At our institute the plant health people still walk the cucumber rows with a camera and a handheld air meter. I'd like you to design a robot that does the round for them: a friendly white figure on wheels that drives the aisles, films both crop rows and the way ahead at once, measures temperature, humidity, CO2, light and air movement, and sends it all live over our 5G network (lowest band 700 MHz). School classes visit, hence the figure. It looks and measures; it picks nothing. We'd build 20 a year for our own trials, so our technicians must be able to reach the electronics and change the battery with hand tools.

Aisles are 900 mm wide and it must turn round in one. Keep it under 1.6 m tall and 70 kg. Cameras at least 1 m up, and the front ones must see vines up to 2 m. Floors are concrete, often wet, with ramps up to 8 degrees, 8 mm door rails and now and then a 16 mm hose lying across. We want 1 m/s on the flat and five hours on a charge, after which it finds its own way to a dock. Another team builds the dock to suit your robot. It drips in there, so IP21.

People work in those aisles. From full speed on a wet floor it has to stop within half a metre. It must stop when it touches someone, have a stop button, and stay put on a ramp with the power off. Aim for about 9,000 euros each in parts and work, with tooling spread over the first year's robots.

The designer's answer:

## What the aisle asks

I design for 60 kg, which leaves 10 kg in hand. On an 8 degree ramp the weight pulls back with 60 × 9.81 × sin 8° = 82 N. Rolling drag at 2% adds 12 N, so the drive must push 94 N. I take 0.3 as the friction of a wet floor. The other hard cases are the foot of the ramp, the door rail and the full stop.

## Turning inside 900 mm

Two driven wheels on the centre line, with casters ahead and behind, turn the robot about its own middle. The front corners then sweep a radius of 354 mm, so 709 mm across. With the driven axle at the back, 162 mm behind the middle, the same nose would sweep 492 mm, or 983 mm across. That does not fit.

So the base is a round drum, 500 mm across, with most of the weight in it. The figure above is a light shell round a mast. Its arms are fixed, since it picks nothing.

## Keeping the driven wheels on the floor

Six wheels on a rigid base fail at the foot of a ramp. With front and rear casters bearing 178 mm ahead and 182 mm behind, the middle wheels would hang 178 × 182 / 360 × tan 8° = 12.6 mm in the air. Each driven wheel therefore rides on a sprung carrier with 20 mm of travel down and 16 mm up.

Two coil springs per wheel, 2.45 N/mm each and squeezed from 78 to 53 mm, press with 2 × 2.45 × 25 = 123 N. The carrier and wheel add about 60 N, so each tyre bears 183 N. At the ramp's foot 121 N remain.

The tyre runs 50 mm outside the guide posts. In plain bushes 57 mm long, at a friction of 0.2, the reactions would eat 2 × 0.2 × 50 / 57 = 35% of the load. Sealed linear ball bearings on hardened 12 mm posts avoid that. The carrier is milled from C45 steel. Its clamp presses on the axle's flat through four M8 screws.

## Push and grip

The ramp's 94 N is 94 / 2 × 0.0825 = 3.9 N m per wheel. A bought 6.5 inch hub motor gives 5 N m rated and 12 N m peak, and 1 m/s is only 116 rpm, so it drives directly. A separate gearmotor behind the wheel would have 47 mm between carrier and battery. The hub motor needs room only for its lead there and brings its own bearings, encoder and brake, which also serves the cost aim.

Each pair of casters carries 110 N. A 65 mm caster wheel needs 0.87 times its load to climb 8 mm, which is 96 N, or 106 N with the drag of the other wheels. The motors give 121 N rated, and the wet tyres hold 0.3 × 366 = 110 N. The driven wheels meet the rail's edge 35.4 mm ahead of their axles. To climb it from rest they need 183 × 0.0354 = 6.5 N m each, above the rating but well under the peak, and a friction of 0.48. A wet rail therefore needs a run-up. A firm round 16 mm hose takes 1.32 times the load at the casters, 145 N, and a friction of 0.69 at the driven wheels. That means peak current and a dry floor with good grip.

## Stopping among people

The brakes are spring-applied and hold without power. Together they give 12 / 0.0825 = 145 N, so on a wet floor the tyres set the limit at 110 N. From 1 m/s that takes 60 / (2 × 110) = 0.27 m, plus 0.05 m for an assumed 50 ms of delay.

A lidar looks out through a 96 mm gap between drum and deck, with a clear view of about 120 degrees to either side of straight ahead. It slows the robot to 0.15 m/s near things. From that speed a stop on the level takes about 14 mm, which the 25 mm deep rubber safety edges can absorb. Down a wet ramp only 109 - 82 = 27 N slows the robot, and the stop takes 7.5 mm of delay plus 60 × 0.15² / (2 × 27) = 0.025 m, about 33 mm in all. That is too much for the edges. The front edge is as wide as the drum and leads the figure's toes by 25 mm. Ultrasonic rangers watch below the lidar's plane.

A stop button on the back alone would be hard to reach from in front in a narrow aisle, so a second one sits on the chest, 0.72 m up. Each button has two contacts, in series with the other button's two. Each of these two lines has its own relay, and either relay cuts the drives and sets the brakes.

## Plates, posts and a mast

The bottom plate is 8 mm laser-cut steel. It is the datum for casters, guide posts and battery, and its weight is welcome low down. The drum's lid is 10 mm aluminium, which also spreads the motor driver's heat, and the deck is 6 mm aluminium. Turned posts and sawn slotted profile join them. The drum's skirts are rolled stainless sheet, because they stand in spray.

A 40 × 40 mm profile rises from the deck and carries the electronics tray and the head, so the torso shell bears neither.

## Shells at twenty a year

Injection moulds for half-metre shells would have to be paid off over 20 robots. Vacuum forming needs only a simple form for each, so plinth, torso halves and head halves are 3 mm ABS, formed and then trimmed. This asks for draft, generous radii and open-sided shapes. A shallow flat in the chest's form seats the stop button and its nut.

The screws that hold these shells are tightened on steel sleeves, so a rubber ring, not the screw's head, presses on the ABS. Arms, hatch, collars and brackets are printed in nylon powder: no tooling, and curved faces cost nothing extra.

## Eyes, ears and air

The face leans back 23 degrees. The two fisheye eyes sit 1.14 m up, and their axis reaches 2 m height about 2 m ahead. A camera in each ear looks sideways at 1.2 m.

Wind, CO2 and light are measured by a bought unit on the crown, in free air. The robot ends at 1,403 mm, and a mast raising this unit by 200 mm would break the height limit. Temperature and humidity are read in a duct behind the mouth, where a small fan draws outside air past the chip before it meets anything warm.

## Power, radio and leads

Five hours at an estimated mean of 80 W is 400 Wh. Lead-acid at half discharge and 35 Wh/kg would weigh 23 kg and bring the robot to 78 kg. A 25.6 V, 20 Ah lithium iron phosphate pack holds 512 Wh in 4.8 kg.

Computer and router give off up to 40 W in the belly. Carrying that off with a 10 K rise takes about 12 m³/h, which an 80 mm fan in the hatch supplies. The air leaves by the plinth's six slots, 71 cm² together, at about 0.5 m/s. Four antennas stand inside the plastic belly, more than a quarter wave at 700 MHz (107 mm) from tray, mast and cases.

The harness climbs through a printed sleeve across the lidar gap, and rubber combs grip it there, above the plinth and in the neck. The lidar's lead enters the sleeve by a 20 mm hole, wide enough for its plug, and a slit rubber plug closes that round the lead. Where the harness enters the belly, a printed cover in two parts closes the plinth's well, the front one round the mast and the rear one round the comb. Each motor lead is clamped on its carrier and again under the lid, with a slack bow between for the wheel's travel. Two brass contacts, 40 mm apart and 117 mm above the floor, meet the dock, and an infrared receiver above them steers the robot in.

## Building and opening it

The bottom plate is populated first: casters, safety edges, wheels, battery, power board. Lid, skirts and deck follow, so the bare base can be driven from a bench computer and a box of buttons before it gets a body. Then come plinth, well cover, tray and neck plate. The neck plate is 184 mm across, so the bonded torso, 188 mm inside the neck, drops over it. The head goes on last.

Four screws open the back hatch to computer and router, and twelve free the rear skirt over the power board. For the battery, twelve small screws free the front skirt and two more free the drawer. Four on the straps then free the pack.

## Check against the brief

- **Turning in 900 mm:** met. The sweep is 709 mm, and the lidar asks for 800 mm clear.
- **Height and mass:** met, 1,403 mm and an estimated 60 kg.
- **Cameras:** height met at 1.14 m; view to 2 m met ahead. Both rows are filmed, but the ear cameras pass about 240 mm from the leaves, where a 60 degree lens takes in only 0.27 m. The full height comes from the eyes.
- **Air readings and 5G:** all five quantities are covered; accuracy and reception to be tested.
- **Speed and ramp:** met by calculation on the flat and on the ramp itself, with 3.9 of 5 N m. Wet tyres hold 109 N against 94 N on the ramp, but only 73 N at its foot, where part of the robot still stands level. The pull needed at that spot isn't shown yet; it must be worked out before release, and then tested.
- **Door rail:** met by calculation on a dry floor, above rated torque for a moment. Missed from rest on a wet one, where the driven wheels need a friction of 0.48; crossing it wet with a run-up is to be tested. Could you lay wedges against the rails, at least 57 mm long, so that no wheel meets more than 8 degrees?
- **16 mm hose:** missed on a wet floor, and to be tested on a dry one. It needs a small ramp over it; could you lay one?
- **Five hours:** 78% of the pack, if the 80 W holds; to be tested.
- **Docking:** to be tested with the dock.
- **IP21:** drips to be tested. The first digit is met by the drawn gaps. A 12.5 mm ball can pass the 32 mm gap under the plinth, and an open cable well would let it into the belly. The split cover leaves 1 mm round the mast, and the plinth's slots are 10 mm wide. The air has only these slots, so the belly's warming must be measured. In the drum, the rubber plug closes the 20 mm hole where the lidar's lead enters the harness sleeve.
- **Stop in 0.5 m:** met by calculation on the level, 0.32 m. Down a wet ramp it would take far more, so the speed there is limited to 0.3 m/s.
- **Stop on touch:** met only at the two edges, on the level, once the lidar has slowed the robot. Missed down a wet ramp, where the speed near things must be set below 0.15 m/s. Missed also at the drum's sides, at the arms, which reach wider, and beside the rear edge, which is only 338 mm wide. Edges on the same stop circuit must also line the drum's sides and the arms, and the rear one must grow to the drum's width and lead the heels' outer corners, which stand outside its present arc. Those on the skirts then have to be unplugged for service.
- **Stop button:** met, with one on the back and one on the chest, in series.
- **Holding on the ramp:** met on the ramp itself, 145 N of brake against 82 N, at a friction of 0.23. Not shown at its foot, where wet tyres hold only 73 N; the sum for that spot must cover standing too.
- **Service with hand tools:** met, though eighteen screws for a battery is slow.
- **Cost:** not costed. Parts, work and a twentieth of the tooling must be added up against the 9,000 euros before release. Formed shells, printed brackets, direct drive and fixed arms serve it.

One more weak spot: a diagonal push of about 75 N at head height would tip the robot if its wheels were rigid, and their springs lower that. School classes should be told. That won't hold the robot up: its casters must stand further out, which costs turning room and grip at the ramp's foot. How far must be worked out for a child's shove at the head, springs included, and then tested.

The model that follows has neither the wider stance nor the extra and wider edges yet, nor the lower speed near things on ramps. I won't release it for building until they are in, the sums for the ramp's foot and the cost are done, and I have your answer on the wedges and the hose's ramp. Without those, the wheels or their drive must change.

design.py (build123d, millimetres) builds the pieces and their assembly, and ends with product, the parts list, where each made piece names the folder of its shop programs. Part 1 of 4:

FILE: design.py
"""5G greenhouse inspection robot: a white figure with four cameras and air sensors on a round two-wheel chassis."""
import functools
import math
from bisect import bisect
from itertools import accumulate

from build123d import *


def corners(x, y, middle=(0, 0)):
    return [(middle[0] + i * x, middle[1] + j * y) for j in (-1, 1) for i in (-1, 1)]


def circle(d, angles, middle=(0, 0)):
    return [(middle[0] + d / 2 * math.cos(math.radians(a)), middle[1] + d / 2 * math.sin(math.radians(a))) for a in angles]


# ---------------------------------------------------------------- threads: ISO 261 coarse pitches, ISO 273 clearance holes
PITCH = {3: 0.5, 4: 0.7, 5: 0.8, 6: 1, 8: 1.25}
CORE = {3: 2.5, 4: 3.3, 5: 4.2, 6: 5, 8: 6.8}
CLEAR = {3: 3.4, 4: 4.5, 5: 5.5, 6: 6.6, 8: 9}
INSERT_L = {3: 4, 4: 6, 5: 8}
WASHER, THICK_WASHER = (12, 6.4, 1.6), (17, 6.4, 3)  # ISO 7089 and DIN 7349, M6
RUN_OUT = 4  # pitches of drilled hole under a blind thread

# ---------------------------------------------------------------- chassis
DRUM_D, SKIRT_T, SKIRT_Z, SKIRT_TOP, SKIRT_ARC = 500, 1.5, 35, 246, 179.6
PLATE_D = DRUM_D - 2 * SKIRT_T - 0.2
BOTTOM_Z, BOTTOM_T = 88, 8
MIDDLE_Z, MIDDLE_T = 234, 10
DECK_Z, DECK_T = 342, 6
EDGE_BREAK, BRUSHED_EDGE = 0.4, 0.25  # cut edges that hands and leads meet: chamfered on deck and bottom plate, brushed on skirts and bumper rail
BOTTOM_TOP, MIDDLE_TOP, DECK_TOP = BOTTOM_Z + BOTTOM_T, MIDDLE_Z + MIDDLE_T, DECK_Z + DECK_T
SKIRT_ROWS = {MIDDLE_Z + MIDDLE_T / 2: range(-70, 71, 20), BOTTOM_Z + BOTTOM_T / 2: range(-60, 61, 40)}  # screws: height, angles from the middle of a half
SKIRT_THREAD = 9
POST_D, POSTS, POST_THREAD = 20, corners(195, 112), 16
DECK_POSTS, DECK_POST_W, DECK_POST_THREAD = [(-228, -28), (228, -28), (-128, 183), (128, 183)], 30, 18
HARNESS, HARNESS_D, HARNESS_PLAY, HARNESS_COLLAR, HARNESS_INLET = (0, 110), 50, 0.8, 10, 20  # the inlet passes a USB-A plug
LEAD_D, LEAD_GRIP, LEAD_PITCH, COMB_SEAT, COMB_PRESS, COMB_T, COMB_SLIT = 4, 0.4, 9, 44, 1.2, 4, 0.6
LIDAR_Y, LIDAR_W, LIDAR_H, LIDAR_HEAD_D, LIDAR_HEAD_H, LIDAR_HOLE = -205, 68, 42, 60, 32, 24
LIDAR_SPINDLE, LIDAR_ROTOR = (12, 12), (32, 12.5)  # diameter and height
LIDAR_SCREWS = corners(LIDAR_HOLE, LIDAR_HOLE, (0, LIDAR_Y))

# Running gear: 6.5 inch hub motors with brakes on sprung carriers, and four casters
WHEEL_D, WHEEL_W, WHEEL_X, RIM_D = 165, 45, 190, 132
AXLE_D, AXLE_FLAT, AXLE_IN, AXLE_Z, AXLE_SEAT = 17, 7, 70, WHEEL_D / 2, 17.1
HUB_BEARINGS = (-22, 10)  # 6003, 17 x 35 x 10
BRAKE_D, BRAKE_END = 94, 39  # the brake's cover, and how far it stands out from the tyre's middle
GUIDE_X, GUIDE_Y, GUIDE_D, GUIDE_PILOT, GUIDE_PILOT_L, GUIDE_PLAY = 140, 50, 12, 10, 7, 0.04
GUIDE_GROUND, GUIDE_CHROME = 11.96, 0.015  # with its hard chrome the post is 12 g6, the shaft of an LM12LUU
DROOP, BUMP = 20, 16  # the foot of a 10 degree slope takes 15.5 of droop, and its crest 16 of bump
GUIDES = corners(GUIDE_X, GUIDE_Y)
BUFFER_D, BUFFER_T, BUFFER_BORE = 19, 4, 11.7
BUSH_D, BUSH_L, BUSH_GROOVES, BUSH_GROOVE = 21, 57, 46, (20, 1.3)  # LM12LUU linear ball bearing; its grooves take DIN 471 circlips
CIRCLIP_D, CIRCLIP_T = 25.6, 1.2
CARRIER_T, CARRIER_L, CARRIER_H, STEM_W, STEM_R, CLAMP_GAP = 36, 136, BUSH_GROOVES - 2 * BUSH_GROOVE[1], 54, 8, 1.5
BUSH_Z = BOTTOM_TOP + BUFFER_T + DROOP
CARRIER_Z = BUSH_Z + (BUSH_L - CARRIER_H) / 2
CAP_T, CAP_SCREWS, CAP_THREAD = 10, corners(10, 17), 18
SEAT_D, SEAT_T, SEAT_L, SEAT_BORE, SLEEVE_D, SLEEVE_BORE = 28, 2, 5, 12.6, 20, 12.2
SPRING_Z = BUSH_Z + BUSH_L + SEAT_T
SLEEVE_Z = SPRING_Z + SEAT_L + BUMP + BUFFER_T
# 2.45 N/mm and 61 N as fitted: each tyre bears 183 N (108 N at the foot of a slope) and each pair of casters 110 N
SPRING_D, SPRING_WIRE, SPRING_COILS, SPRING_FREE, SPRING_L = 26, 2.4, 9, 78, MIDDLE_Z - SEAT_T - SPRING_Z
WELL_W, WELL_L, STEM_WELL_X, STEM_WELL_L, BRAKE_WELL_X, BRAKE_WELL_L, WELL_R = 58, 180, 88, 66, WHEEL_X + BRAKE_END + 4, BRAKE_D + 12, 6
BOX_WALL, BOX_ROOM, BOX_TAB, BOX_SCREWS = 2.5, 6, (18, 5), [(172, -101), (172, 101)]
APRON_LAP, APRON_T, APRON_PLAY = 6, 4, 1
MOTOR_LEAD_D, MOTOR_BEND, MOTOR_LEAD_PLAY, MOTOR_LEAD_SQUEEZE, STEM_X = 7, 24, 0.6, 0.6, GUIDE_X - CARRIER_T / 2
MOTOR_LANE, MOTOR_BOW = STEM_X - MOTOR_BEND, (45, 222)  # the bow's crown: y and z
LEAD_CLAMP_W, LEAD_CLAMP_L, LEAD_CLAMP_H, LEAD_CLAMP_HOLES, LEAD_CLAMP_THREAD = 28, 12, 11, [(-9, 0), (9, 0)], 11
LEAD_CLAMP_Z, LEAD_CLAMP_Y = 142, 126  # the clamp on the carrier, and the one under the lid
LEAD_GUIDE_X, LEAD_GUIDE_Z = MOTOR_LANE - MOTOR_LEAD_D / 2 - MOTOR_LEAD_PLAY, 77
FRONT_CASTER, REAR_CASTER = (70, -198), (105, 162)  # the front pair stands far forward, against the pitch of a full stop
CASTERS = [(s * x, y) for x, y in (FRONT_CASTER, REAR_CASTER) for s in (-1, 1)]
CASTER_D, CASTER_W, CASTER_TRAIL, CASTER_HOLE, CASTER_T, CASTER_ROOM = 65, 24, 20, 23, 3, (112, 56)  # room: for the swivelling wheel, and for its head
CASTER_SCREWS = [p for c in CASTERS for p in corners(CASTER_HOLE, CASTER_HOLE, c)]

# Electrics in the chassis
BATTERY_W, BATTERY_L, BATTERY_H, BATTERY_PLAY, PAD_T, PAD_SQUEEZE, PAD_RIM = 150, 170, 120, 1.5, 5, 1.5, 25
STRAP_X, STRAP_W, STRAP_T, STRAP_FOOT, STRAP_HOLE = 48, 30, 2, 22, 12
STRAP_TAB_X, STRAP_TAB_Z, STRAP_TAB_W, STRAP_TAB_L = (BATTERY_W + BATTERY_PLAY + STRAP_T) / 2 - STRAP_X, 30, 24, 24
STRAP_SCREWS = corners(STRAP_X, BATTERY_L / 2 + STRAP_HOLE)
DRAWER_T, DRAWER_TONGUE, DRAWER_GRIP, DRAWER_SCREWS = 8, (76, 228), (50, 30, -185), [(-22, -215), (22, -215)]  # tongue: width, reach; grip: size and place
KEEPER_W, KEEPER_Y, KEEPER_L, KEEPER_LIP, KEEPER_H, KEEPER_PLAY, KEEPER_SCREWS = 50, 95, 17, 8, 14, 0.3, [(-15, 104), (15, 104)]
ISOLATOR_AT, ISOLATOR_W, ISOLATOR_FLANGE, ISOLATOR_HOLE, ISOLATOR_DEEP, ISOLATOR_POLE = (-140, 132), 56, 4, 41, 56, 10
ISOLATOR_HOLES = corners(22, 22)
DRIVER_Y, DRIVER_W, DRIVER_L, DRIVER_H, DRIVER_FOOT = 182, 150, 97, 31, 3
DRIVER_HOLES, DRIVER_SOCKETS, DRIVER_SOCKET_Y = corners(69, 30), (-46, -15, 15, 46), 32
POWER_Y, POWER_W, POWER_L, STANDOFF_H, BOARD_T = 164, 190, 96, 12, 1.6
POWER_HOLES = [(i * (POWER_W - 10) / 6, j * (POWER_L / 2 - 5)) for j in (-1, 1) for i in (-3, -1, 1, 3)]
POWER_Z, FUSE_PEG = BOTTOM_TOP + STANDOFF_H, (-12, -3)
SOCKETS = {"XT60-M": (7.2, 15), "XT60-F": (7.2, 15), "XT30": (5, 11), "VH": (3.96, 11), "XH": (2.5, 7), "PH": (2, 6)}  # Amass and JST board sockets: pitch, height
# Only the four-pole XH sockets are alike, and they all carry the same bus; every other has a kind, gender or number of poles of its own
POWER_PLUGS = {"battery": ("XT60-M", -18, -24), "drives": ("XT60-F", -78, -24), "dock": ("XT30", 39, 31), "brakes": ("VH", -48, 42),
               "main switch": ("VH", 3, -40), "computer": ("VH", 16, -40), "stop": ("XH", 44, -42), "release": ("XH", -72, 42), "fan": ("XH", 72, 42),
               "bus": ("XH", 48, -32), "head": ("XH", 63, -32), "gauge": ("XH", 63, -42), "receiver": ("XH", 50, 42),
               "ranger 1": ("XH", 86, -32), "ranger 2": ("XH", 86, -23), "ranger 3": ("XH", 86, -14), "ranger 4": ("XH", 86, -5), "bumper 1": ("XH", 86, 4), "bumper 2": ("PH", 86, 13),
               "directions": ("PH", 86, 22)}
CHARGE_W, CHARGE_Y, CHARGE_WALL, CHARGE_FACE, CHARGE_Z, CHARGE_H, CHARGE_FOOT, CHARGE_ARC = 80, 214, 238, 252, 134, 62, 6, 20
CHARGE_SCREWS = [(-33, 222), (33, 222)]
CONTACT_X, CONTACT_Z, CONTACT_D, CONTACT_T, CONTACT_L, CONTACT_SHANK, CONTACT_EDGE, CONTACT_RELIEF = 20, 117, 20, 3, 30, 10, 0.8, (4.6, 2)
NUT_H, LUG_T, LUG_L = 5.2, 0.8, 20
RANGER_Z, RANGER_ANGLES, RANGER_D, RANGER_HOLE, RANGER_L, RANGER_TAIL, RANGER_PLUG = 72, (-6, 6), 18, 18.5, 16, 4, 45  # the plug is a straight M12
RECEIVER_Z, RECEIVER_L = 148, 22
# A safety edge at each end, on a stay under the bottom plate; the rear one is an arc that spans the middles of both heels, 19 mm behind them
BUMPER_W, BUMPER_R, BUMPER_Z, BUMPER_H, BUMPER_T, BUMPER_HOLE = 338, 262, 33, 24, 25, 10
STAY_RAIL, STAY_WEB, STAY_BOSS, STAY_PAD, STAY_PLAY = (30, 60), (228, 67, 80), (22, 242), (44, 218), 1  # rail: heights; web: radius and heights; boss, pads: arc, inner radius
STAY_CIRCLE, STAY_END_PAD = 452, (30, 42)  # the front stay's pads lie outside the casters, between these angles
FRONT_STAY_SCREWS, REAR_STAY_SCREWS = (circle(STAY_CIRCLE, [s * a - 90 for s in (-1, 1) for a in angles]) for angles in ((33, 38.5), (14, 19.5)))
# The front edge lies on a rail under the toes' outline: 25 mm ahead of them over the drum's whole width, and 25 mm outside the circle that they sweep
TOE_Y, BUMPER_RAIL_R, BUMPER_RAIL_T, BUMPER_WRAP, BUMPER_RAIL_SCREWS = -184, 85, 6, 55, (-140, -24, 24, 140)  # wrap: the arc round each toe
COUNTERSINK = 11.2  # ISO 10642 M5
SKIRT_NOTCH = 87  # arc
GROMMET_AT, GROMMET_D, GROMMET_BORE = (112, 92), 22, 10
CLIP_W, CLIP_H, CLIP_BORE, SIDE_LANE, SIDE_CLIP_Y, CLIP_Y, UNDER_CLIP_Y = 19, 10, 10, -86, 52, 100, 120
IMU_Y, IMU_HOLES = -110, [(-12, 0), (12, 0)]

# ---------------------------------------------------------------- figure
WALL = 3
BOND, TRIM_PLAY = 0.2, 0.08  # glue line; a trimmed edge stands back by this much from a seam
# Every screw that holds a formed shell is tightened on a flanged sleeve; only a rubber ring, squeezed by a fifth, presses the ABS, with under 5 MPa
SHELL_HOLE, SHELL_SLEEVE_D, SHELL_SLEEVE_BORE, SHELL_FLANGE_D, SHELL_FLANGE_T = 9, 8.5, {5: 5.2, 6: 6.3}, 16, 1.5
CUSHION_BORE, CUSHION_T, CUSHION_GAP = 8.2, 2, 1.6
PLINTH_Z, FIGURE_Z, PLINTH_DRAFT, PLINTH_EDGE_R, PLINTH_LEDGE, PLINTH_NOTCH_R = 380, 410, 4, 6, 3.5, 22
TORSO_SEAM, NECK_TOP = -20, 972
# Torso: height, half width, depth ahead of the seam, depth behind it
TORSO_ROWS = [(390, 222, 190, 222), (450, 234, 202, 234), (520, 242, 212, 243), (590, 238, 215, 238), (660, 217, 207, 216), (730, 184, 187, 183),
              (800, 147, 158, 147), (870, 116, 124, 115), (920, 101, 103, 101), (955, 97, 97, 97), (990, 97, 97, 97), (1030, 97, 97, 97)]
FOOT_X, FOOT_W, FOOT_H, FOOT_BASE, FOOT_BLEND, FOOT_FULL, FOOT_DRAFT = 161, 82, 122, 385, 12, 2.6, 0.035
FEET = {-1: (115, 151), 1: (90, 125)}  # toes and heels: where the round end starts, and its length
FOOT_SCREWS, FOOT_BLOCK_H = {-1: (182, -222), 1: (194, 176)}, 16
ARM_ROOT, ARM_ANGLE, ARM_SWING, ARM_TIP = (72, -22, 906), 49, 8, 44  # down from level, and forward
# Arm: along it, inner and outer edge, half thickness front to back
ARM_ROWS = [(-52, -14, 26, 20), (0, -24, 37, 29), (50, -26, 36, 32), (110, -25, 34, 35), (170, -26, 35, 38), (230, -29, 37, 40), (278, -28, 34, 38)]
ARM_BLEND, ARM_BLEND_H, ARM_BLEND_L = 14, 5, 200  # the root flows into the shoulder: how wide, how high, and how far along the arm
# The root's rim, seen from the side: it ends in a land of 1.2 mm or more, which is faired with filler before spraying
ARM_RIM = [(-75, 822), (-71, 842), (-67, 876), (-57, 905), (-41, 923), (-22, 929), (-3, 923), (13, 903), (20, 874), (15, 848), (12, 822)]
ARM_PEG_Y, ARM_PEG_Z, ARM_PEG_D, ARM_PEG_L, ARM_PEG_PLAY = -37, (822, 852), 8, 7, 0.4
NECK_BLEND, NECK_BLEND_EDGE, NECK_BAND, NECK_BAND_GAP = 11, 1.5, 6, 0.8

# Back hatch with fan and four buttons
HATCH_W, HATCH_H, HATCH_R, HATCH_Z, HATCH_T, HATCH_SEAT = 210, 240, 30, 600, 3, 4.8
HATCH_LEDGE, SEAL_W, SEAL_T = 5.7, 6, 4
HATCH_SCREWS = corners(86, 101, (0, HATCH_Z))
FAN_W, FAN_T, FAN_HOLE, FAN_Y, FAN_Z, FAN_BORE, FILTER_T = 80, 25, 71.5 / 2, 196, 562, 76, 5  # 80 mm fan frame
HOOD_W, HOOD_Y, HOOD_LIP, HOOD_EAVE, HOOD_PITCH, HOOD_R, HOOD_T = 100, 246, 505, 583, 35, 10, 2.5  # lip and eave are heights; its mouth is larger than the slots together
FILTER_RIM, GUTTER_W, GUTTER_H, GUTTER_FALL = 2, 10, 8, 20  # the fall is an angle
GRID_T, GRID_BAR, GRID_PITCH = 4, 2, 12
STOP_AT, SWITCH_AT, RESET_AT, RELEASE_AT = (48, 672), (-48, 672), (24, 630), (-24, 630)
BUTTON_HOLE, BUTTON_PAD = 22.3, (-5, 1.5)  # IEC 60947-5-1 22 mm hole
CHEST_STOP_Z, CHEST_FLAT = 720, (34, 1)  # the second stop button sits on a flat formed into the chest: diameter, depth

# Spine and what it carries
SPACERS, SPACER_D, SPACER_THREAD = circle(400, range(0, 360, 60)), 16, 14
SPINE_W, SPINE_PORT, SPINE_THREAD, SLOT_W, SLOT_LIP = 40, 13.5, 18, 8.2, 4  # 40 x 40 slot 8 profile
SPINE_SCREWS = corners(SPINE_PORT, SPINE_PORT, (0, TORSO_SEAM))
PLINTH_WELL, PLINTH_WELL_Y, PLINTH_VENTS, PLINTH_VENT = (90, 200, 20), 45, (-140, -115, -90, 90, 115, 140), (10, 120)
WELL_COVER_LAP, WELL_COVER_T, WELL_LEAD_Y = 6, 6, 60  # the inertial sensor's lead passes the cover between mast and harness
NECK_PLATE_D, NECK_PLATE_T, NECK_Z, NECK_WAY, NECK_WAY_D, NECK_HOLE_D, BRIDGE_T = 184, 8, 975, (0, 28), 40, 199, 10
NECK_SCREWS = circle(120, range(45, 360, 90), (0, TORSO_SEAM))
TRAY_W, TRAY_H, TRAY_T, TRAY_FLANGE, TRAY_Z, TRAY_Y = 220, 320, 2, 22, 600, TORSO_SEAM + SPINE_W / 2
TRAY_SCREWS = (-145, 3, 145)
COMPUTER, COMPUTER_V, COMPUTER_HOLES = (140, 120, 48), -65, corners(76, 25)  # cases and screws pass the hatch
ROUTER, ROUTER_V, ROUTER_HOLES = (130, 100, 32), 62, corners(71, 25)
CASE_FLANGE, CASE_FOOT, CLINCH_HOLE = 12, 3, 5.4
ROUTER_JACKS, ROUTER_JACK_Z, COAX_D = (-57, -22, 22, 57), 13, 2.8
SMA_D, SMA_PITCH, SMA_L, SMA_HOLE, SMA_NUT, SMA_PLUG, SMA_TAIL = 6.35, 25.4 / 36, 7, 6.6, (9.5, 2), 8, 12  # SMA, 1/4-36; nut: across flats, height; plug: across flats
# The antennas stand round the belly on two nylon brackets, a quarter wave at 700 MHz (107 mm) from tray, spine and cases
ANTENNAS, ANTENNA_Z, ANTENNA_PAD = [(185, -106), (185, 85)], 515, (20, 3)  # pad: diameter, thickness
BRACKET_ARM, BRACKET_FORK, BRACKET_EYE, BRACKET_EYE_D = (10, 12), (120, 14), (100, 17), 11  # arm: width, height
BRACKET_FOOT, BRACKET_HOLES = (20, 52), corners(96, 19, (0, ANTENNA_Z - TRAY_Z))

# ---------------------------------------------------------------- head; x, v up the face, depth behind the face
FACE_TILT, FACE_Y, FACE_Z = 23, -110, 1145
HEAD_W, HEAD_TOP, HEAD_CHIN, HEAD_WIDEST = 202, 185, -184, -20  # half width; brow, chin and widest line
HEAD_FULL = (2.9, 2.45)  # how square the outline is above and below the widest line
HEAD_EDGE_R, HEAD_SEAM, HEAD_DRAFT = 13, 45, 3
HEAD_DEPTH, HEAD_BULGE, HEAD_BACK_IN, HEAD_JAW_IN = 240, 205, 118, 26
RECESS_W, RECESS_H, RECESS_D, RECESS_R, RECESS_DRAFT = 302, 210, 30, 10, 4
RECESS_EDGE_R, RECESS_FLOOR_R = 4.5, 2.5
PANEL_W, PANEL_H, PANEL_R, PANEL_T, GASKET_T, GASKET_W = 297, 205, 8, 3, 3, 11
PANEL_NOTCH = 10  # the lower corners are clipped, and let water off
EYE_X, EYE_V, EYE_D, EYE_BODY_D, EYE_BODY_T, EYE_HOLE, EYE_CLEAR, EYE_WAY = 75, 4, 67, 104, 32, 20, 70, 20
EYE_RIM_D, EYE_LAMPS, EYE_LAMP_D, EYE_LAMP_CIRCLE = 69, 10, 4, 29
EYES = [(-EYE_X, EYE_V), (EYE_X, EYE_V)]
MOUTH_V, PORT_PITCH, PORT_D, PORT_BORE, PORT_RIM, PORT_RIM_T, PORT_L, PORT_PLAY = -142, 35, 8, 6, 10, 0.8, 5, 0.1
PORTS = [(0, 142), *[(PORT_PITCH * (k - 1.5), MOUTH_V) for k in range(4)]]  # forehead and mouth
EAR_Y, EAR_Z, EAR_END, EAR_D, EAR_HOLE_D, EAR_SEAT, EAR_SCREW = 14, 1203, 213, 27, 29, 145, 24
DISC_V, DISC_DEPTH, DISC_D, DISC_T = 0, 120, 92, 3
CROWN_Y, CROWN_Z, CROWN_D, COLLAR_D, CROWN_WAY, BACKING_Z = 40, 1306, 80, 64, 20, 1243
CROWN_BASE_H, CROWN_GAP, CROWN_CAP_H = 14, 17, 32
CROWN_HOLES = circle(44, (90, 210, 330))
# Inside the head
FRAME_W, FRAME_T, FRAME_LEG, FRAME_EDGE = 270, 2, 64, 94
FRAME_DEPTH = RECESS_D + WALL + EYE_BODY_T
RAIL_X, RAIL_V, RAIL_PEG_X, RAIL_PEG_D, RAIL_PEG_PLAY, RAIL_PEG_FLAT = 110, 81, 90, 6, 0.2, 2.5
RAIL_PEGS, FRAME_HOLE = corners(RAIL_PEG_X, RAIL_V), 5  # the frame's holes take up the scatter of its bends
FRAME_SCREWS, HEAD_POSTS, HEAD_POST_D, HEAD_POST_THREAD = corners(RAIL_X, RAIL_V), corners(62, 43, (0, 6)), 14, 12
EYE_SCREWS = [(x + s * EYE_HOLE, v) for x, v in EYES for s in (-1, 1)]
RAIL_L, RAIL_W, RAIL_T, EYE_SEAL_T, EYE_SEAL_GAP = 250, 18, 10, 5, 3.4
LIP_LAP, LIP_IN, LIP_CHIN, HEAD_SEAL_W, HEAD_SEAL_T, HEAD_SEAL_GAP = 12, 6, 125, 8, 3, 2
EAR_RING, EAR_RING_SEAT = (30, 2), (34.2, 1.5)  # O-ring: bore, cord; its seat: diameter, depth
DRAIN_X, DRAIN_DEPTH, DRAIN_D, DRAIN_BORE, VENT_L, VENT_PRESS = 140, 24.5, 10, 5, 3, 0.2
FRAME_RISE = EYE_BODY_T - RAIL_T
DUCT_W, DUCT_H, DUCT_DEPTH, DUCT_FAN_X, DUCT_FAN_HOLE = 144, 40, 26, 50, 12
DUCT_POCKET, DUCT_FLOOR, DUCT_THROAT, DUCT_TUNNEL = 7.5, 9, (12, 10), (14, 1.5)  # tunnel: width, cover
DUCT_WALL, DUCT_FALL, DUCT_COLLAR = 3, 6, (2, 6)  # the sump falls so far to its middle; the throat's collar: wall, height
SPOUT_DEPTH, SPOUT_LEAN, SPOUT_L, SPOUT_BORE = 13, 42, 42, 6
AIR_X, AIR_W, AIR_H, AIR_SENSOR = -22, 96, 38, (14, -9)  # the board is fitted turned half round, its sensor at the top
AIR_HOLES = corners(AIR_W / 2 - 4.5, AIR_H / 2 - 4.5)
AIR_PLUGS = {"crown": ("XH", 28, 9), "bus": ("XH", 28, -6), "fan": ("XH", -28, 9)}
DUCT_FAN_HOLES = [(-DUCT_FAN_HOLE, -DUCT_FAN_HOLE), (DUCT_FAN_HOLE, DUCT_FAN_HOLE)]

FACE = Pos(0, FACE_Y, FACE_Z) * Rot(90 - FACE_TILT, 0, 0)  # x to the right, y up the face, z out of it
IN_HEAD = FACE.inverse()
DOWN, BACK = Rot(180, 0, 0), Rot(0, 0, 180) * Rot(90, 0, 0)  # z turned down; z turned to the rear with y up


# ---------------------------------------------------------------- sculpted bodies
def faired(rows):
    """A natural cubic spline through rows: gives the other columns at any value of the first."""
    xs, n, columns = [r[0] for r in rows], len(rows), []
    for ys in list(zip(*rows))[1:]:
        bend = [0.0] * n
        for _ in range(40):
            for i in range(1, n - 1):
                a, b = xs[i] - xs[i - 1], xs[i + 1] - xs[i]
                bend[i] = (6 * ((ys[i + 1] - ys[i]) / b - (ys[i] - ys[i - 1]) / a) - a * bend[i - 1] - b * bend[i + 1]) / (2 * (a + b))
        columns.append((ys, bend))

    @functools.cache
    def at(x):
        i = min(max(bisect(xs, x) - 1, 0), n - 2)
        h = xs[i + 1] - xs[i]
        t = (x - xs[i]) / h
        return [(1 - t) * y[i] + t * y[i + 1] - h * h * t * (1 - t) * ((2 - t) * m[i] + (1 + t) * m[i + 1]) / 6 for y, m in columns]
    return at


torso_row = faired(TORSO_ROWS)


def off_torso(x, y, z):
    """About how far a point of the +x half lies outside the pear and its feet, which a fillet joins."""
    side, deep = (-1, TORSO_SEAM - y) if y < TORSO_SEAM else (1, y - TORSO_SEAM)

    def pear(height):
        row = torso_row(height)
        return math.hypot(x / row[0], deep / row[1 if side < 0 else 2])
    belly = (pear(z) - 1) / math.hypot(pear(z) / math.hypot(x, deep), pear(z + 0.5) - pear(z - 0.5))
    start, length = FEET[side]
    across, along = abs(x - FOOT_X) / (FOOT_W - FOOT_DRAFT * deep), max(side * y - start, 0) / length
    foot = FOOT_W * (math.hypot((across ** FOOT_FULL + along ** FOOT_FULL) ** (1 / FOOT_FULL), max(z - FOOT_BASE, 0) / (FOOT_H - 2 * FOOT_DRAFT * deep)) - 1)
    return min(belly, foot) - max(2 * FOOT_BLEND - abs(belly - foot), 0) ** 3 / (24 * FOOT_BLEND ** 2)


def torso_slope(p):
    return Vector(*(off_torso(*(c + 0.5 * (i == k) for i, c in enumerate(p))) - off_torso(*(c - 0.5 * (i == k) for i, c in enumerate(p))) for k in range(3)))


def on_torso(start, way, inset=0.0):
    """Where a ray from inside meets the torso's skin, or a face inset from it."""
    lo, hi = 20, 320
    while hi - lo > 0.005:
        r = (lo + hi) / 2
        p = [s + r * w for s, w in zip(start, way)]
        off = off_torso(*p)
        if inset and abs(off) < 25:
            off /= max(math.hypot(*(off_torso(*(c + 0.25 * (i == k) for i, c in enumerate(p))) - off for k in range(3))) / 0.25, 0.5)
        lo, hi = (lo, r) if off + inset > 0 else (r, hi)
    return Vector(*p)


def torso_curve(z, side, inset, count=36):
    """Half of the torso's outline at height z, from seam to seam."""
    def point(angle):
        return on_torso((pivot, TORSO_SEAM, z), (math.cos(angle), side * math.sin(angle), 0), inset)
    pivot, deep = torso_row(z)[0] / 2, abs(on_torso((0, TORSO_SEAM, z), (0, side, 0), inset).Y - TORSO_SEAM)
    step = math.atan2(deep, -pivot) / 60
    fine = [point(k * step) for k in range(61)]
    run = [0, *accumulate((b - a).length for a, b in zip(fine, fine[1:]))]
    spots = [(bisect(run, s := run[-1] * k / count) - 1, s) for k in range(1, count)]
    half = [fine[0], *(point(step * (i + (s - run[i]) / (run[i + 1] - run[i]))) for i, s in spots), fine[-1]]
    points = half + [Vector(-p.X, p.Y, z) for p in half[-2::-1]]
    return Edge.make_spline(points, parameters=list(range(len(points))))


@functools.cache
def torso_half(side, inset=0.0):
    """The solid front (-1) or back (1) of the torso with its feet, run on past seam, sole and neck; with an inset, the room inside it."""
    low, high, levels = FIGURE_Z - 10 - 4 * inset, NECK_TOP + 36 + 4 * inset, [0]
    while levels[-1] < high - low:
        levels.append(levels[-1] + min(max(6 + (levels[-1] - 125) / 6, 6), 22))
    sections = []
    for level in levels:
        curve = torso_curve(low + level * (high - low) / levels[-1], side, inset)
        a, b, flare = curve @ 0, curve @ 1, Vector(1, -side * (12 + inset), 0)
        c, d = b + Vector(-flare.X, flare.Y), a + flare
        sections.append(Wire([curve, Edge.make_line(b, c), Edge.make_line(c, d), Edge.make_line(d, a)]))
    return Solid.make_loft(sections)


def skin_patch(inset, heights, across, back=False, thick=None):
    """A solid under a patch of the +x flank (across: y) or of the back (across: x), that thick or reaching to the middle."""
    way = (0, 1, 0) if back else (1, 0, 0)
    sections = []
    for z in heights:
        points = [on_torso((abs(s), TORSO_SEAM, z) if back else (0, s, z), way, inset) for s in across]
        points = [Vector(s, p.Y, z) if back else p for s, p in zip(across, points)]
        inner = [p - Vector(way) * (thick or p.dot(Vector(way)) - 20) for p in points]
        rear = Edge.make_spline(inner, parameters=list(range(len(inner)))) if thick else Edge.make_line(inner[0], inner[-1])
        sections.append(Wire([Edge.make_spline(points, parameters=list(range(len(points)))), Edge.make_line(points[-1], inner[-1]), rear, Edge.make_line(inner[0], points[0])]))
    return Solid.make_loft(sections)


@functools.cache
def back_patch(inset, thick=None):
    return skin_patch(inset, range(HATCH_Z - 144, HATCH_Z + 145, 12), range(-126, 127, 14), True, thick)


def spot_on_back(x, z):
    """A frame on the skin of the back, z pointing out."""
    p = on_torso((abs(x), TORSO_SEAM, z), (0, 1, 0))
    n = torso_slope(tuple(p))
    n = Vector(math.copysign(n.X, x), n.Y, n.Z).normalized()
    return Plane((x, p.Y, z), Vector(0, 0, 1).cross(n), n).location


def spot_on_chest(z):
    """A frame on the skin down the middle of the chest, z pointing out."""
    p = on_torso((0, TORSO_SEAM, z), (0, -1, 0))
    return Plane((0, p.Y, z), Vector(1, 0, 0), torso_slope(tuple(p))).location


def spot_on_flank(y, z, side):
    """A frame on the skin of the flank, z pointing out."""
    p = on_torso((0, y, z), (1, 0, 0))
    n = torso_slope(tuple(p))
    return Plane((side * p.X, y, z), z_dir=(side * n.X, n.Y, n.Z)).location


@functools.cache
def arm_body(inset=0.0):
    """The left arm, a club that flows out of the shoulder and hangs down and out; with an inset, the room inside it."""
    row, first, end = faired(ARM_ROWS), ARM_ROWS[0][0], ARM_ROWS[-1][0]
    spots = [(s, 1) for s in range(first, end - 20, 11)] + [(end - 16, 1), (end - 6, 1)]
    spots += [(end + (ARM_TIP - inset) * math.sin(a), math.cos(a)) for a in (math.radians(k) for k in range(3, 88, 12))]
    frame = Plane(Pos(ARM_ROOT) * Rot(0, 0, -ARM_SWING) * Rot(0, 90 + ARM_ANGLE, 0))
    sections = []
    for s, shrink in spots:
        inner, outer, half = row(min(s, end + 10))
        blend = 0 if inset else ARM_BLEND * math.sin(math.pi * min((s - first) / ARM_BLEND_L, 1)) ** 2
        points = []
        for turn in (math.tau * k / 40 for k in range(40)):
            p = frame.from_local_coords((-(inner + outer) / 2 + ((outer - inner) / 2 - inset) * shrink * math.cos(turn), (half - inset) * shrink * math.sin(turn), s))
            spread = 2 * blend * math.sin(turn) / (1 + math.exp(off_torso(*p) / ARM_BLEND_H))
            points.append(p.rotate(Axis((0, TORSO_SEAM, 0), (0, 0, 1)), math.degrees(spread / math.hypot(p.X, p.Y - TORSO_SEAM))))
        sections.append(Wire([Edge.make_spline(points, periodic=True, parameters=list(range(41)))]))
    return Solid.make_loft(sections)


def head_point(turn, depth, narrower=0.0, jaw=0.0):
    """A point of the head's outline that far behind the face, narrower all round and more so at the jaw."""
    c, s = math.cos(turn), math.sin(turn)
    high, n = (HEAD_TOP - HEAD_WIDEST, HEAD_FULL[0]) if s >= 0 else (HEAD_WIDEST - HEAD_CHIN - jaw, HEAD_FULL[1])
    r = (abs(c) ** n + abs(s) ** n) ** (-1 / n)
    return Vector((HEAD_W - narrower) * r * c, HEAD_WIDEST + (high - narrower) * r * s, -depth)


def skull(depth):
    """Depth, narrowing and jaw of the back of the head."""
    f = (depth - HEAD_SEAM) / HEAD_BULGE
    return depth, HEAD_BACK_IN * (1 - (1 - abs(f) ** 3) ** (1 / 2.2)) + f * HEAD_BULGE * math.tan(math.radians(2)), HEAD_JAW_IN * math.sin(1.8 * f) ** 2


def under_head(x, y):
    """The height of the head's underside over a place near the neck."""
    lo, hi = NECK_Z - 60, NECK_Z + 60
    while hi - lo > 0.005:
        z = (lo + hi) / 2
        p = Plane(FACE).to_local_coords(Vector(x, y, z))
        _, narrower, jaw = skull(-p.Z)
        inside = abs(p.X / (HEAD_W - narrower)) ** HEAD_FULL[1] + abs((HEAD_WIDEST - p.Y) / (HEAD_WIDEST - HEAD_CHIN - jaw - narrower)) ** HEAD_FULL[1] < 1
        lo, hi = (lo, z) if inside else (z, hi)
    return z


def head_curve(depth, inset, behind=False):
    """The outline at the seam, moved in by inset and laid at that depth; behind: the outline that lies inset under the skull there."""
    points = []
    for turn in (math.pi * (k / 24 - 0.5) for k in range(48)):
        d = depth if behind else HEAD_SEAM
        for _ in range(6 if behind else 1):
            along = head_point(turn + 0.01, *skull(d)) - head_point(turn - 0.01, *skull(d))
            rearward = head_point(turn, *skull(d + 0.1)) - head_point(turn, *skull(d - 0.1)) if behind else Vector(0, 0, -1)
            p = head_point(turn, *skull(d)) + along.cross(rearward).normalized() * inset
            d += depth + p.Z
        points.append(Vector(p.X, p.Y, -depth))
    return Wire([Edge.make_spline(points, periodic=True, parameters=list(range(49)))])


@functools.cache
def head_front_body(inset=0.0):
    """The solid front of the head, run on past the seam: a flat face, a round edge and a drafted side."""
    draft, first, r = math.radians(HEAD_DRAFT), math.radians(5), HEAD_EDGE_R - inset
    flat = (HEAD_SEAM - HEAD_EDGE_R) * math.tan(draft) + HEAD_EDGE_R
    rows = [(inset + r * (math.cos(first) - math.cos(a)), flat - r * math.sin(a)) for a in (first + (math.pi / 2 - draft - first) * k / 8 for k in range(9))]
    depth, edge = rows[-1]
    rows += [(depth + s, edge - s * math.tan(draft)) for s in ((HEAD_SEAM + 8 + inset - depth) * (k / 7) ** 1.5 for k in range(1, 8))]
    return Solid.make_loft([head_curve(*row) for row in rows])


@functools.cache
def head_back_body(inset=0.0):
    """The solid back of the head, run on past the seam; with an inset, the room inside it."""
    first, last = HEAD_SEAM - 8 - inset, HEAD_DEPTH - inset
    return Solid.make_loft([head_curve(first + (last - first) * math.sin(1.2 * k / 21) / math.sin(1.2), inset, True) for k in range(22)])


def recess_body(grow=0.0):
    """The face's recess with its rounded mouth; grown by a wall, what it takes from the room behind."""
    edge, floor, lean = RECESS_EDGE_R - grow, RECESS_FLOOR_R + grow, math.tan(math.radians(RECESS_DRAFT))
    with BuildPart() as recess:
        with BuildSketch(Plane.XY.offset(-grow)):
            RectangleRounded(RECESS_W + 2 * grow * (1 - lean), RECESS_H + 2 * grow * (1 - lean), RECESS_R + grow)
        extrude(amount=-RECESS_D, taper=RECESS_DRAFT)
        with Locations((0, 0, -grow + 0.01)):
            Box(RECESS_W + 30, RECESS_H + 30, 0.02)
        mouth = [e for e in recess.edges() if abs(e.center().Z + grow) < 0.001 and abs(e.center().X) < RECESS_W / 2 + 10 and abs(e.center().Y) < RECESS_H / 2 + 10]
        fillet(mouth, edge)
        fillet(recess.edges().group_by(Axis.Z)[0], floor)
    return recess.part


@functools.cache
def plinth_body(inset=0.0, run_on=8):
    """The solid plinth, wavy round belly, toes and heels, run on below its rim; with an inset, the room under it."""
    half, ahead, behind = torso_row(FIGURE_Z)
    low = PLINTH_Z - run_on - inset
    grow = PLINTH_LEDGE - inset + (FIGURE_Z - low) * math.tan(math.radians(PLINTH_DRAFT))
    toe, heel = -sum(FEET[-1]) - grow + 3, sum(FEET[1]) + grow - 3
    with BuildPart() as plinth:
        with BuildSketch(Plane.XY.offset(low)) as outline:
            with Locations((0, TORSO_SEAM + (behind - ahead) / 2)):
                Circle((ahead + behind) / 2 + grow + 2)
            with Locations(*[(s * FOOT_X, (toe + heel) / 2) for s in (1, -1)]):
                SlotOverall(heel - toe, 2 * (FOOT_W - 3 + grow), rotation=90)
            fillet([v for v in outline.vertices() if 20 < abs(v.X) < FOOT_X - 20 and abs(v.Y) > 150], PLINTH_NOTCH_R + PLINTH_LEDGE - grow)
        extrude(amount=FIGURE_Z - inset - low, taper=PLINTH_DRAFT)
        fillet(plinth.edges().group_by(Axis.Z)[-1], PLINTH_EDGE_R - inset)
    return plinth.part


# ---------------------------------------------------------------- features that many pieces share
UP = (Align.CENTER, Align.CENTER, Align.MIN)
HANG = (Align.CENTER, Align.CENTER, Align.MAX)


def tapped(d, depth):
    """A blind tapped hole, down from each of the present locations."""
    Cylinder(d / 2, depth, align=HANG, mode=Mode.SUBTRACT)
    Cylinder(CORE[d] / 2, depth + RUN_OUT * PITCH[d], align=HANG, mode=Mode.SUBTRACT)


def insert_hole(d):
    """The hole for a heat-set insert, with room under it for the screw's tip."""
    Cylinder((d + 1) / 2, INSERT_L[d] + 2.5, align=HANG, mode=Mode.SUBTRACT)


def block(x0, x1, y0, y1, z0, z1):
    return Solid.make_box(x1 - x0, y1 - y0, z1 - z0, Plane((x0, y0, z0)))


def rod(d, place, z0, z1):
    """A cylinder along the z of a place."""
    return Solid.make_cylinder(d / 2, z1 - z0, Plane(place * Pos(0, 0, z0)))


def sided(part, side):
    """The piece of the +x side (the robot's left), or its mirror image."""
    with BuildPart() as piece:
        add(part)
        if side < 0:
            mirror(about=Plane.YZ, mode=Mode.REPLACE)
    return piece.part


def hatch_prism(grow):
    with BuildPart() as prism:
        with BuildSketch(Plane(Pos(0, 60, HATCH_Z) * BACK)):
            RectangleRounded(HATCH_W + 2 * grow, HATCH_H + 2 * grow, HATCH_R + grow)
        extrude(amount=200)
    return prism.part


ARM_SEATS = {side: spot_on_flank(ARM_PEG_Y, sum(ARM_PEG_Z) / 2, side) for side in (1, -1)}
ARM_SPOTS = {side: [Location(spot_on_flank(ARM_PEG_Y, z, side).position, seat.orientation) for z in ARM_PEG_Z] for side, seat in ARM_SEATS.items()}
HATCH_SPOTS = [spot_on_back(*p) for p in HATCH_SCREWS]
BUTTONS = STOP_SPOT, SWITCH_SPOT, RESET_SPOT, RELEASE_SPOT = [spot_on_back(*p) for p in (STOP_AT, SWITCH_AT, RESET_AT, RELEASE_AT)]
CHEST_SPOT = spot_on_chest(CHEST_STOP_Z) * Pos(0, 0, -CHEST_FLAT[1])
FAN_SPOT = Pos(0, FAN_Y, FAN_Z) * Rot(90, 0, 0)
EARS = {side: Pos(side * EAR_SEAT, EAR_Y, EAR_Z) * Rot(0, side * 90, 0) for side in (1, -1)}
CROWN = Pos(0, CROWN_Y, CROWN_Z)


# ---------------------------------------------------------------- the figure's body
def make_plinth():
    """An upturned tray that carries the figure."""
    with BuildPart() as plinth:
        add(plinth_body())
        add(plinth_body(WALL), mode=Mode.SUBTRACT)
        split(bisect_by=Plane.XY.offset(PLINTH_Z))
        with BuildSketch(Plane.XY.offset(FIGURE_Z)):  # way for spine and harness, air outlets and screw holes
            with Locations((0, PLINTH_WELL_Y)):
                RectangleRounded(*PLINTH_WELL)
            with Locations(*[(x, 0) for x in PLINTH_VENTS]):
                SlotOverall(PLINTH_VENT[1], PLINTH_VENT[0], rotation=90)
            with Locations(*SPACERS, *FEET_AT):
                Circle(SHELL_HOLE / 2)
        extrude(amount=-WALL - 1, mode=Mode.SUBTRACT)
    return plinth.part


def well_cover(near, far):
    """One part of a plate that closes the plinth's well round the mast, the harness in its comb and, at the split, the inertial sensor's lead."""
    wide, long, r = PLINTH_WELL
    with BuildPart() as cover:
        with BuildSketch():
            with Locations((0, PLINTH_WELL_Y)):
                RectangleRounded(wide + 2 * WELL_COVER_LAP, long + 2 * WELL_COVER_LAP, r)
            with Locations((0, TORSO_SEAM)):
                Rectangle(SPINE_W + 2, SPINE_W + 2, mode=Mode.SUBTRACT)
            with Locations((0, WELL_LEAD_Y)):
                Circle(LEAD_D / 2 + 1, mode=Mode.SUBTRACT)
        extrude(amount=WELL_COVER_T)
        with Locations((*HARNESS, WELL_COVER_T)):
            CounterBoreHole(COMB_SEAT / 2 - 1.5, COMB_SEAT / 2, COMB_T)
        add(block(-wide, wide, near, far, -1, WELL_COVER_T + 1), mode=Mode.INTERSECT)
    return cover.part


def make_front_well_cover():
    """Goes down over the mast."""
    return well_cover(-DRUM_D / 2, WELL_LEAD_Y - BOND / 2)


def make_rear_well_cover():
    """Grips the comb all round; the harness's plugs pass its hole as they pass the sleeve."""
    return well_cover(WELL_LEAD_Y + BOND / 2, DRUM_D / 2)


def flanged_sleeve(thread):
    """Passes through a shell and stands on the metal behind it. The underside of its flange is z = 0."""
    with BuildPart() as sleeve:
        Cylinder(SHELL_SLEEVE_D / 2, WALL + CUSHION_GAP, align=HANG)
        chamfer(sleeve.edges().group_by(Axis.Z)[0], 0.3)
        Cylinder(SHELL_FLANGE_D / 2, SHELL_FLANGE_T, align=UP)
        Hole(SHELL_SLEEVE_BORE[thread] / 2)
    return sleeve.part


def make_shell_sleeve():
    return flanged_sleeve(5)


def make_plinth_sleeve():
    return flanged_sleeve(6)


def make_cushion_ring():
    """At its free thickness; it is tight on its sleeve, and seals the hole."""
    return ring(SHELL_FLANGE_D, CUSHION_BORE, CUSHION_T)


def torso_shell(side):
    with BuildPart() as shell:
        with Locations((0, side * TRIM_PLAY)):
            add(torso_half(side))
            add(torso_half(side, WALL), mode=Mode.SUBTRACT)
            add(block(-300, 300, *sorted((TORSO_SEAM, side * 300)), FIGURE_Z + TRIM_PLAY, NECK_TOP), mode=Mode.INTERSECT)
    return shell.part


def make_torso_front():
    """Chest, belly and toes."""
    with BuildPart() as front:
        add(torso_shell(-1))
        with Locations(*ARM_SPOTS[1], *ARM_SPOTS[-1]):
            Hole(ARM_PEG_D / 2, 10)
        add(rod(CHEST_FLAT[0], CHEST_SPOT, -WALL, -1))
        add(rod(CHEST_FLAT[0], CHEST_SPOT, 0, 6), mode=Mode.SUBTRACT)
        add(rod(BUTTON_HOLE, CHEST_SPOT, -8, 8), mode=Mode.SUBTRACT)
    return front.part


def make_torso_back():
    """Back and heels."""
    with BuildPart() as back:
        add(torso_shell(1))
        add(hatch_prism(0), mode=Mode.SUBTRACT)
    return back.part


@functools.cache
def arm():
    """Bonded to the shoulder over its whole root; two pegs locate it in the torso's jig-drilled holes."""
    heights, across, peg = range(740, 1001, 10), range(-100, 61, 8), (ARM_PEG_D - ARM_PEG_PLAY) / 2
    with BuildPart() as room:
        add(arm_body(WALL))
        add(skin_patch(-14, heights, across), mode=Mode.SUBTRACT)
    with BuildPart() as limb:
        add(arm_body())
        add(skin_patch(-BOND / 2, heights, across), mode=Mode.SUBTRACT)
        add(room.solids().sort_by(SortBy.VOLUME)[-1], mode=Mode.SUBTRACT)
        with BuildSketch(Plane.YZ):
            with BuildLine():
                Spline(*ARM_RIM)
                Polyline(ARM_RIM[0], (across[0], ARM_RIM[0][1]), (across[0], heights[-1]), (across[-1], heights[-1]), (across[-1], ARM_RIM[-1][1]), ARM_RIM[-1])
            make_face()
        extrude(amount=DRUM_D / 2, mode=Mode.SUBTRACT)
        for spot in ARM_SPOTS[1]:
            add(spot * turned((0, -ARM_PEG_L), (peg - 0.8, -ARM_PEG_L), (peg, 0.8 - ARM_PEG_L), (peg, 5), (0, 5)))
        add(rod(8, ARM_SEATS[1], -2, 17), mode=Mode.SUBTRACT)  # powder escape
    return limb.part


def make_left_arm():
    return sided(arm(), 1)


def make_right_arm():
    return sided(arm(), -1)


@functools.cache
def shoulder_pad():
    """Laps the torso's seam under an arm; the arm's pegs pass it in clearance holes."""
    with BuildPart() as pad:
        add(skin_patch(WALL + BOND, range(785, 936, 15), range(TORSO_SEAM - 32, TORSO_SEAM + 17, 8), thick=3.5))
        with Locations(*ARM_SPOTS[1]):
            Hole(CLEAR[ARM_PEG_D] / 2, 12)
    return pad.part


def make_left_shoulder_pad():
    return sided(shoulder_pad(), 1)


def make_right_shoulder_pad():
    return sided(shoulder_pad(), -1)


@functools.cache
def seam_strip():
    """Bonded into the open front half; it laps the seam along the belly and guides the back half on."""
    return skin_patch(WALL + BOND, range(490, 771, 14), range(TORSO_SEAM - 16, TORSO_SEAM + 17, 8), thick=4.5)


def make_left_seam_strip():
    return sided(seam_strip(), 1)


def make_right_seam_strip():
    return sided(seam_strip(), -1)


@functools.cache
def foot_block(end):
    """Bonded into a toe (-1) or heel (1); takes the screw from the plinth."""
    x, y = FOOT_SCREWS[end]
    with BuildPart() as foot:
        add(block(x - 22, 260, *sorted((y - end * 16, end * 290)), FIGURE_Z, FIGURE_Z + FOOT_BLOCK_H))
        add(Pos(0, end * TRIM_PLAY) * torso_half(end, WALL + BOND), mode=Mode.INTERSECT)
        with Locations(Pos(x, y, FIGURE_Z) * DOWN):
            insert_hole(5)
    return foot.part


def make_left_toe_block():
    return sided(foot_block(-1), 1)


def make_right_toe_block():
    return sided(foot_block(-1), -1)


def make_left_heel_block():
    return sided(foot_block(1), 1)


def make_right_heel_block():
    return sided(foot_block(1), -1)


def make_hatch_frame():
    """Bonded behind the opening; its ledge carries seal and hatch."""
    with BuildPart() as frame:
        add(back_patch(WALL + BOND - TRIM_PLAY, 7))
        add(hatch_prism(12), mode=Mode.INTERSECT)
        add(hatch_prism(-20), mode=Mode.SUBTRACT)
        add(hatch_prism(0) - back_patch(HATCH_LEDGE), mode=Mode.SUBTRACT)
        for spot in HATCH_SPOTS:
            add(rod(13, spot, -HATCH_SEAT - 11, -HATCH_SEAT))
        with Locations(*[spot * Pos(0, 0, -HATCH_SEAT) for spot in HATCH_SPOTS]):
            insert_hole(4)
    return frame.part


def make_hatch_seal():
    """Foam tape at its free thickness; the hatch squeezes it by a third."""
    with BuildPart() as seal:
        add(back_patch(HATCH_LEDGE - SEAL_T))
        add(hatch_prism(-1.5), mode=Mode.INTERSECT)
        add(hatch_prism(-1.5 - SEAL_W), mode=Mode.SUBTRACT)
        add(back_patch(HATCH_LEDGE), mode=Mode.SUBTRACT)
    return seal.part


def hood_body(inset=0.0):
    """The solid hood over the air inlet, run on into the back; with an inset, the room under it, which is open below."""
    out, pitch = HOOD_Y - inset, math.radians(HOOD_PITCH)
    eave, ridge = (HOOD_EAVE + (HOOD_Y - y) * math.tan(pitch) - inset / math.cos(pitch) for y in (out, FAN_Y - inset))
    with BuildPart() as hood:
        with BuildSketch(Plane.YZ):
            Polygon((FAN_Y - inset, HOOD_LIP - inset), (out, HOOD_LIP - inset), (out, eave), (FAN_Y - inset, ridge), align=None)
        extrude(amount=HOOD_W / 2 - inset, both=True)
        fillet([e for e in hood.edges() if e.center().Y > FAN_Y + 1 and e.center().Z > HOOD_LIP + 1], HOOD_R - inset)
    return hood.part

def make_hatch():
    """Service hatch with pads for four buttons. Air comes in from below, under a hood that sheds drips; spray that gets past it runs out by a gutter ahead of the filter's rim."""
    gutter = Pos(0, FAN_Y + FILTER_T + FILTER_RIM, FAN_Z - FAN_BORE / 2 - FILTER_RIM) * Rot(-GUTTER_FALL, 0, 0)
    with BuildPart() as housing:
        with BuildSketch(Plane(FAN_SPOT)):
            RectangleRounded(FAN_W + 4, FAN_W + 4, 6)
            with Locations((0, -FAN_W / 2)):
                RectangleRounded(GUTTER_W + 2 * HATCH_T, 2 * (GUTTER_H + HATCH_T), 2)
        extrude(amount=-40)
        add(back_patch(HATCH_T / 2), mode=Mode.INTERSECT)
        add(rod(FAN_BORE, FAN_SPOT, -40, 1), mode=Mode.SUBTRACT)
        add(FAN_SPOT * Pos(0, 0, -FILTER_T - FILTER_RIM) * ring(FAN_BORE + 2, FAN_BORE - 2 * FILTER_RIM, FILTER_RIM))
    with BuildPart() as hood:
        add(hood_body())
        add(hood_body(HOOD_T), mode=Mode.SUBTRACT)
        add(back_patch(HATCH_T / 2), mode=Mode.SUBTRACT)
    with BuildPart() as hatch:
        add(back_patch(0))
        add(hatch_prism(-0.8), mode=Mode.INTERSECT)
        add(back_patch(HATCH_T), mode=Mode.SUBTRACT)
        add(housing.part)
        with BuildSketch(Plane(FAN_SPOT)):
            for v in range(-28, 29, 8):
                with Locations((0, v)):
                    SlotOverall(2 * math.sqrt((FAN_BORE / 2 - 3) ** 2 - v * v), 4)
        extrude(amount=-40, mode=Mode.SUBTRACT)
        add(gutter * block(-GUTTER_W / 2, GUTTER_W / 2, 0, 30, 0, GUTTER_H), mode=Mode.SUBTRACT)
        add(hood.part)
        with Locations(*[FAN_SPOT * Pos(p) for p in corners(FAN_HOLE, FAN_HOLE)]):
            insert_hole(4)
        for spot in HATCH_SPOTS:
            add(rod(11, spot, -HATCH_SEAT, 0.5))
        for spot in BUTTONS:
            add(rod(44, spot, *BUTTON_PAD))
            add(rod(BUTTON_HOLE, spot, -8, 8), mode=Mode.SUBTRACT)
        with Locations(*HATCH_SPOTS):
            Hole(CLEAR[4] / 2, 8)
    return hatch.part


def make_air_filter():
    with BuildPart() as pad:
        Cylinder(FAN_BORE / 2 + 0.25, FILTER_T, align=UP)
    return pad.part


def make_filter_grid():
    """Between hatch and fan: its bars keep the filter 4 mm off the impeller."""
    with BuildPart() as grid:
        with BuildSketch():
            RectangleRounded(FAN_W, FAN_W, 5)
            Circle(FAN_BORE / 2 - 1, mode=Mode.SUBTRACT)
        extrude(amount=GRID_T)
        for turn in (0, 90):
            with Locations(Rot(0, 0, turn)):
                with GridLocations(GRID_PITCH, 0, 6, 1):
                    Box(GRID_BAR / 2, FAN_BORE, GRID_BAR, align=UP)
        through({CLEAR[4]: corners(FAN_HOLE, FAN_HOLE)})
    return grid.part


# ---------------------------------------------------------------- the head, in the face's frame
DRAINS = [Pos(s * DRAIN_X, -RECESS_H / 2, -DRAIN_DEPTH) * Rot(90, 0, 0) for s in (1, -1)]  # z runs down the face
DRAIN_L = 55
SPOUT = Pos(0, MOUTH_V - DUCT_H / 2 + DUCT_WALL, -SPOUT_DEPTH) * Rot(90 + SPOUT_LEAN, 0, 0)  # z runs from the mouth's sump to under the chin


def head_front_form(inset=0.0):
    with BuildPart() as form:
        add(head_front_body(inset))
        add(recess_body(inset), mode=Mode.SUBTRACT)
    return form.part


def make_head_front():
    with BuildPart() as front:
        add(head_front_form())
        add(head_front_form(WALL), mode=Mode.SUBTRACT)
        split(bisect_by=Plane.XY.offset(TRIM_PLAY - HEAD_SEAM))
        with Locations(*PORTS):
            Hole(PORT_D / 2, 10)
        with Locations(*[(x, v, -RECESS_D) for x, v in EYES]):
            Hole(EYE_CLEAR / 2, 10)
        for drain in DRAINS:
            add(rod(DRAIN_BORE, drain, -4, DRAIN_L), mode=Mode.SUBTRACT)
        add(rod(SPOUT_BORE, SPOUT, 0, SPOUT_L), mode=Mode.SUBTRACT)
        with Locations(*[(x, v, -RECESS_D) for x, v in RAIL_PEGS]):  # behind the panel
            Hole(RAIL_PEG_D / 2, 10)
    return front.part


def make_head_back():
    with BuildPart() as back:
        add(head_back_body())
        add(head_back_body(WALL), mode=Mode.SUBTRACT)
        split(bisect_by=Plane.XY.offset(-TRIM_PLAY - HEAD_SEAM), keep=Keep.BOTTOM)
        add(rod(NECK_HOLE_D, IN_HEAD * Pos(0, TORSO_SEAM, NECK_Z), -70, 25), mode=Mode.SUBTRACT)
        for ear in EARS.values():
            add(rod(EAR_HOLE_D, IN_HEAD * ear, 0, 70), mode=Mode.SUBTRACT)
        add(rod(CROWN_WAY, IN_HEAD * CROWN, -70, 0), mode=Mode.SUBTRACT)
        for p in CROWN_HOLES:
            add(rod(CLEAR[4], IN_HEAD * CROWN * Pos(p), -70, 0), mode=Mode.SUBTRACT)
        with Locations(*[(x, v, -HEAD_DEPTH) for x, v in HEAD_POSTS]):
            Hole(SHELL_HOLE / 2, 8)
    return back.part


def tongue(depth, proud=0.0):
    """The outline that carries the head's seal, a gap under the front's wall."""
    return head_curve(depth, WALL + HEAD_SEAL_GAP + (HEAD_SEAM - depth) * math.tan(math.radians(HEAD_DRAFT)) - proud)


def chin_gap():
    """Lips and seal stay open under the chin, where nothing drips in and the head drains."""
    return block(-LIP_CHIN, LIP_CHIN, -200, 0, -70, 0)


@functools.cache
def head_lip():
    """Bonded inside the back of the head from brow to jaw; it centres the front and carries the seal."""
    with BuildPart() as lip:
        add(Solid.make_loft([tongue(HEAD_SEAM - LIP_LAP + 0.5), tongue(HEAD_SEAM - 3), head_curve(HEAD_SEAM - 1.2, WALL + 2 * BOND), head_curve(HEAD_SEAM, WALL + BOND),
                             head_curve(HEAD_SEAM + LIP_LAP, WALL + BOND, True)], ruled=True))
        extrude(Face(head_curve(HEAD_SEAM + LIP_LAP + 2, WALL + LIP_IN)), 2 * LIP_LAP + 4, dir=(0, 0, 1), mode=Mode.SUBTRACT)
        split(bisect_by=Plane.YZ.offset(BOND / 2))
        add(chin_gap(), mode=Mode.SUBTRACT)
    return lip.part


def make_head_seal():
    """Foam tape at its free thickness, in one length over both lips; the front squeezes it by a third."""
    near, far = HEAD_SEAM - 3.2 - HEAD_SEAL_W, HEAD_SEAM - 3.2
    with BuildPart() as seal:
        add(Solid.make_loft([tongue(near, HEAD_SEAL_T), tongue(far, HEAD_SEAL_T)], ruled=True))
        add(Solid.make_loft([tongue(near - 1, 0.02), tongue(far + 1, 0.02)], ruled=True), mode=Mode.SUBTRACT)
        add(chin_gap(), mode=Mode.SUBTRACT)
    return seal.part


@functools.cache
def face_drain():
    """Bonded between a lower corner of the recess and the jaw; it leads the recess's water out."""
    with BuildPart() as drain:
        add(rod(DRAIN_D, DRAINS[0], -1, DRAIN_L))
        add(head_front_form(WALL + BOND / 2), mode=Mode.INTERSECT)
        add(rod(DRAIN_BORE, DRAINS[0], -4, DRAIN_L), mode=Mode.SUBTRACT)
    return drain.part


def make_left_face_drain():
    return sided(face_drain(), 1)


def make_right_face_drain():
    return sided(face_drain(), -1)


def make_left_head_lip():
    return sided(head_lip(), 1)


def make_right_head_lip():
    return sided(head_lip(), -1)


def panel_outline(inset=0.0):
    with BuildSketch() as outline:
        Rectangle(PANEL_W - 2 * inset, PANEL_H - 2 * inset)
        chamfer(outline.vertices().group_by(Axis.Y)[0], PANEL_NOTCH)
        fillet(outline.vertices().group_by(Axis.Y)[-1], PANEL_R - inset)
    return outline.sketch


def make_face_panel():
    with BuildPart() as panel:
        with BuildSketch():
            add(panel_outline())
            with Locations(*EYES):
                Circle(EYE_RIM_D / 2 + 0.4, mode=Mode.SUBTRACT)
        extrude(amount=PANEL_T)
    return panel.part


def make_face_gasket():
    """Adhesive foam that holds the panel by its edge, open at the bottom to drain."""
    with BuildPart() as gasket:
        with BuildSketch():
            add(panel_outline(2.5))
            RectangleRounded(PANEL_W - 5 - 2 * GASKET_W, PANEL_H - 5 - 2 * GASKET_W, 3, mode=Mode.SUBTRACT)
            with Locations((0, -PANEL_H / 2)):
                Rectangle(10, 4 * GASKET_W, mode=Mode.SUBTRACT)
        extrude(amount=GASKET_T)
    return gasket.part
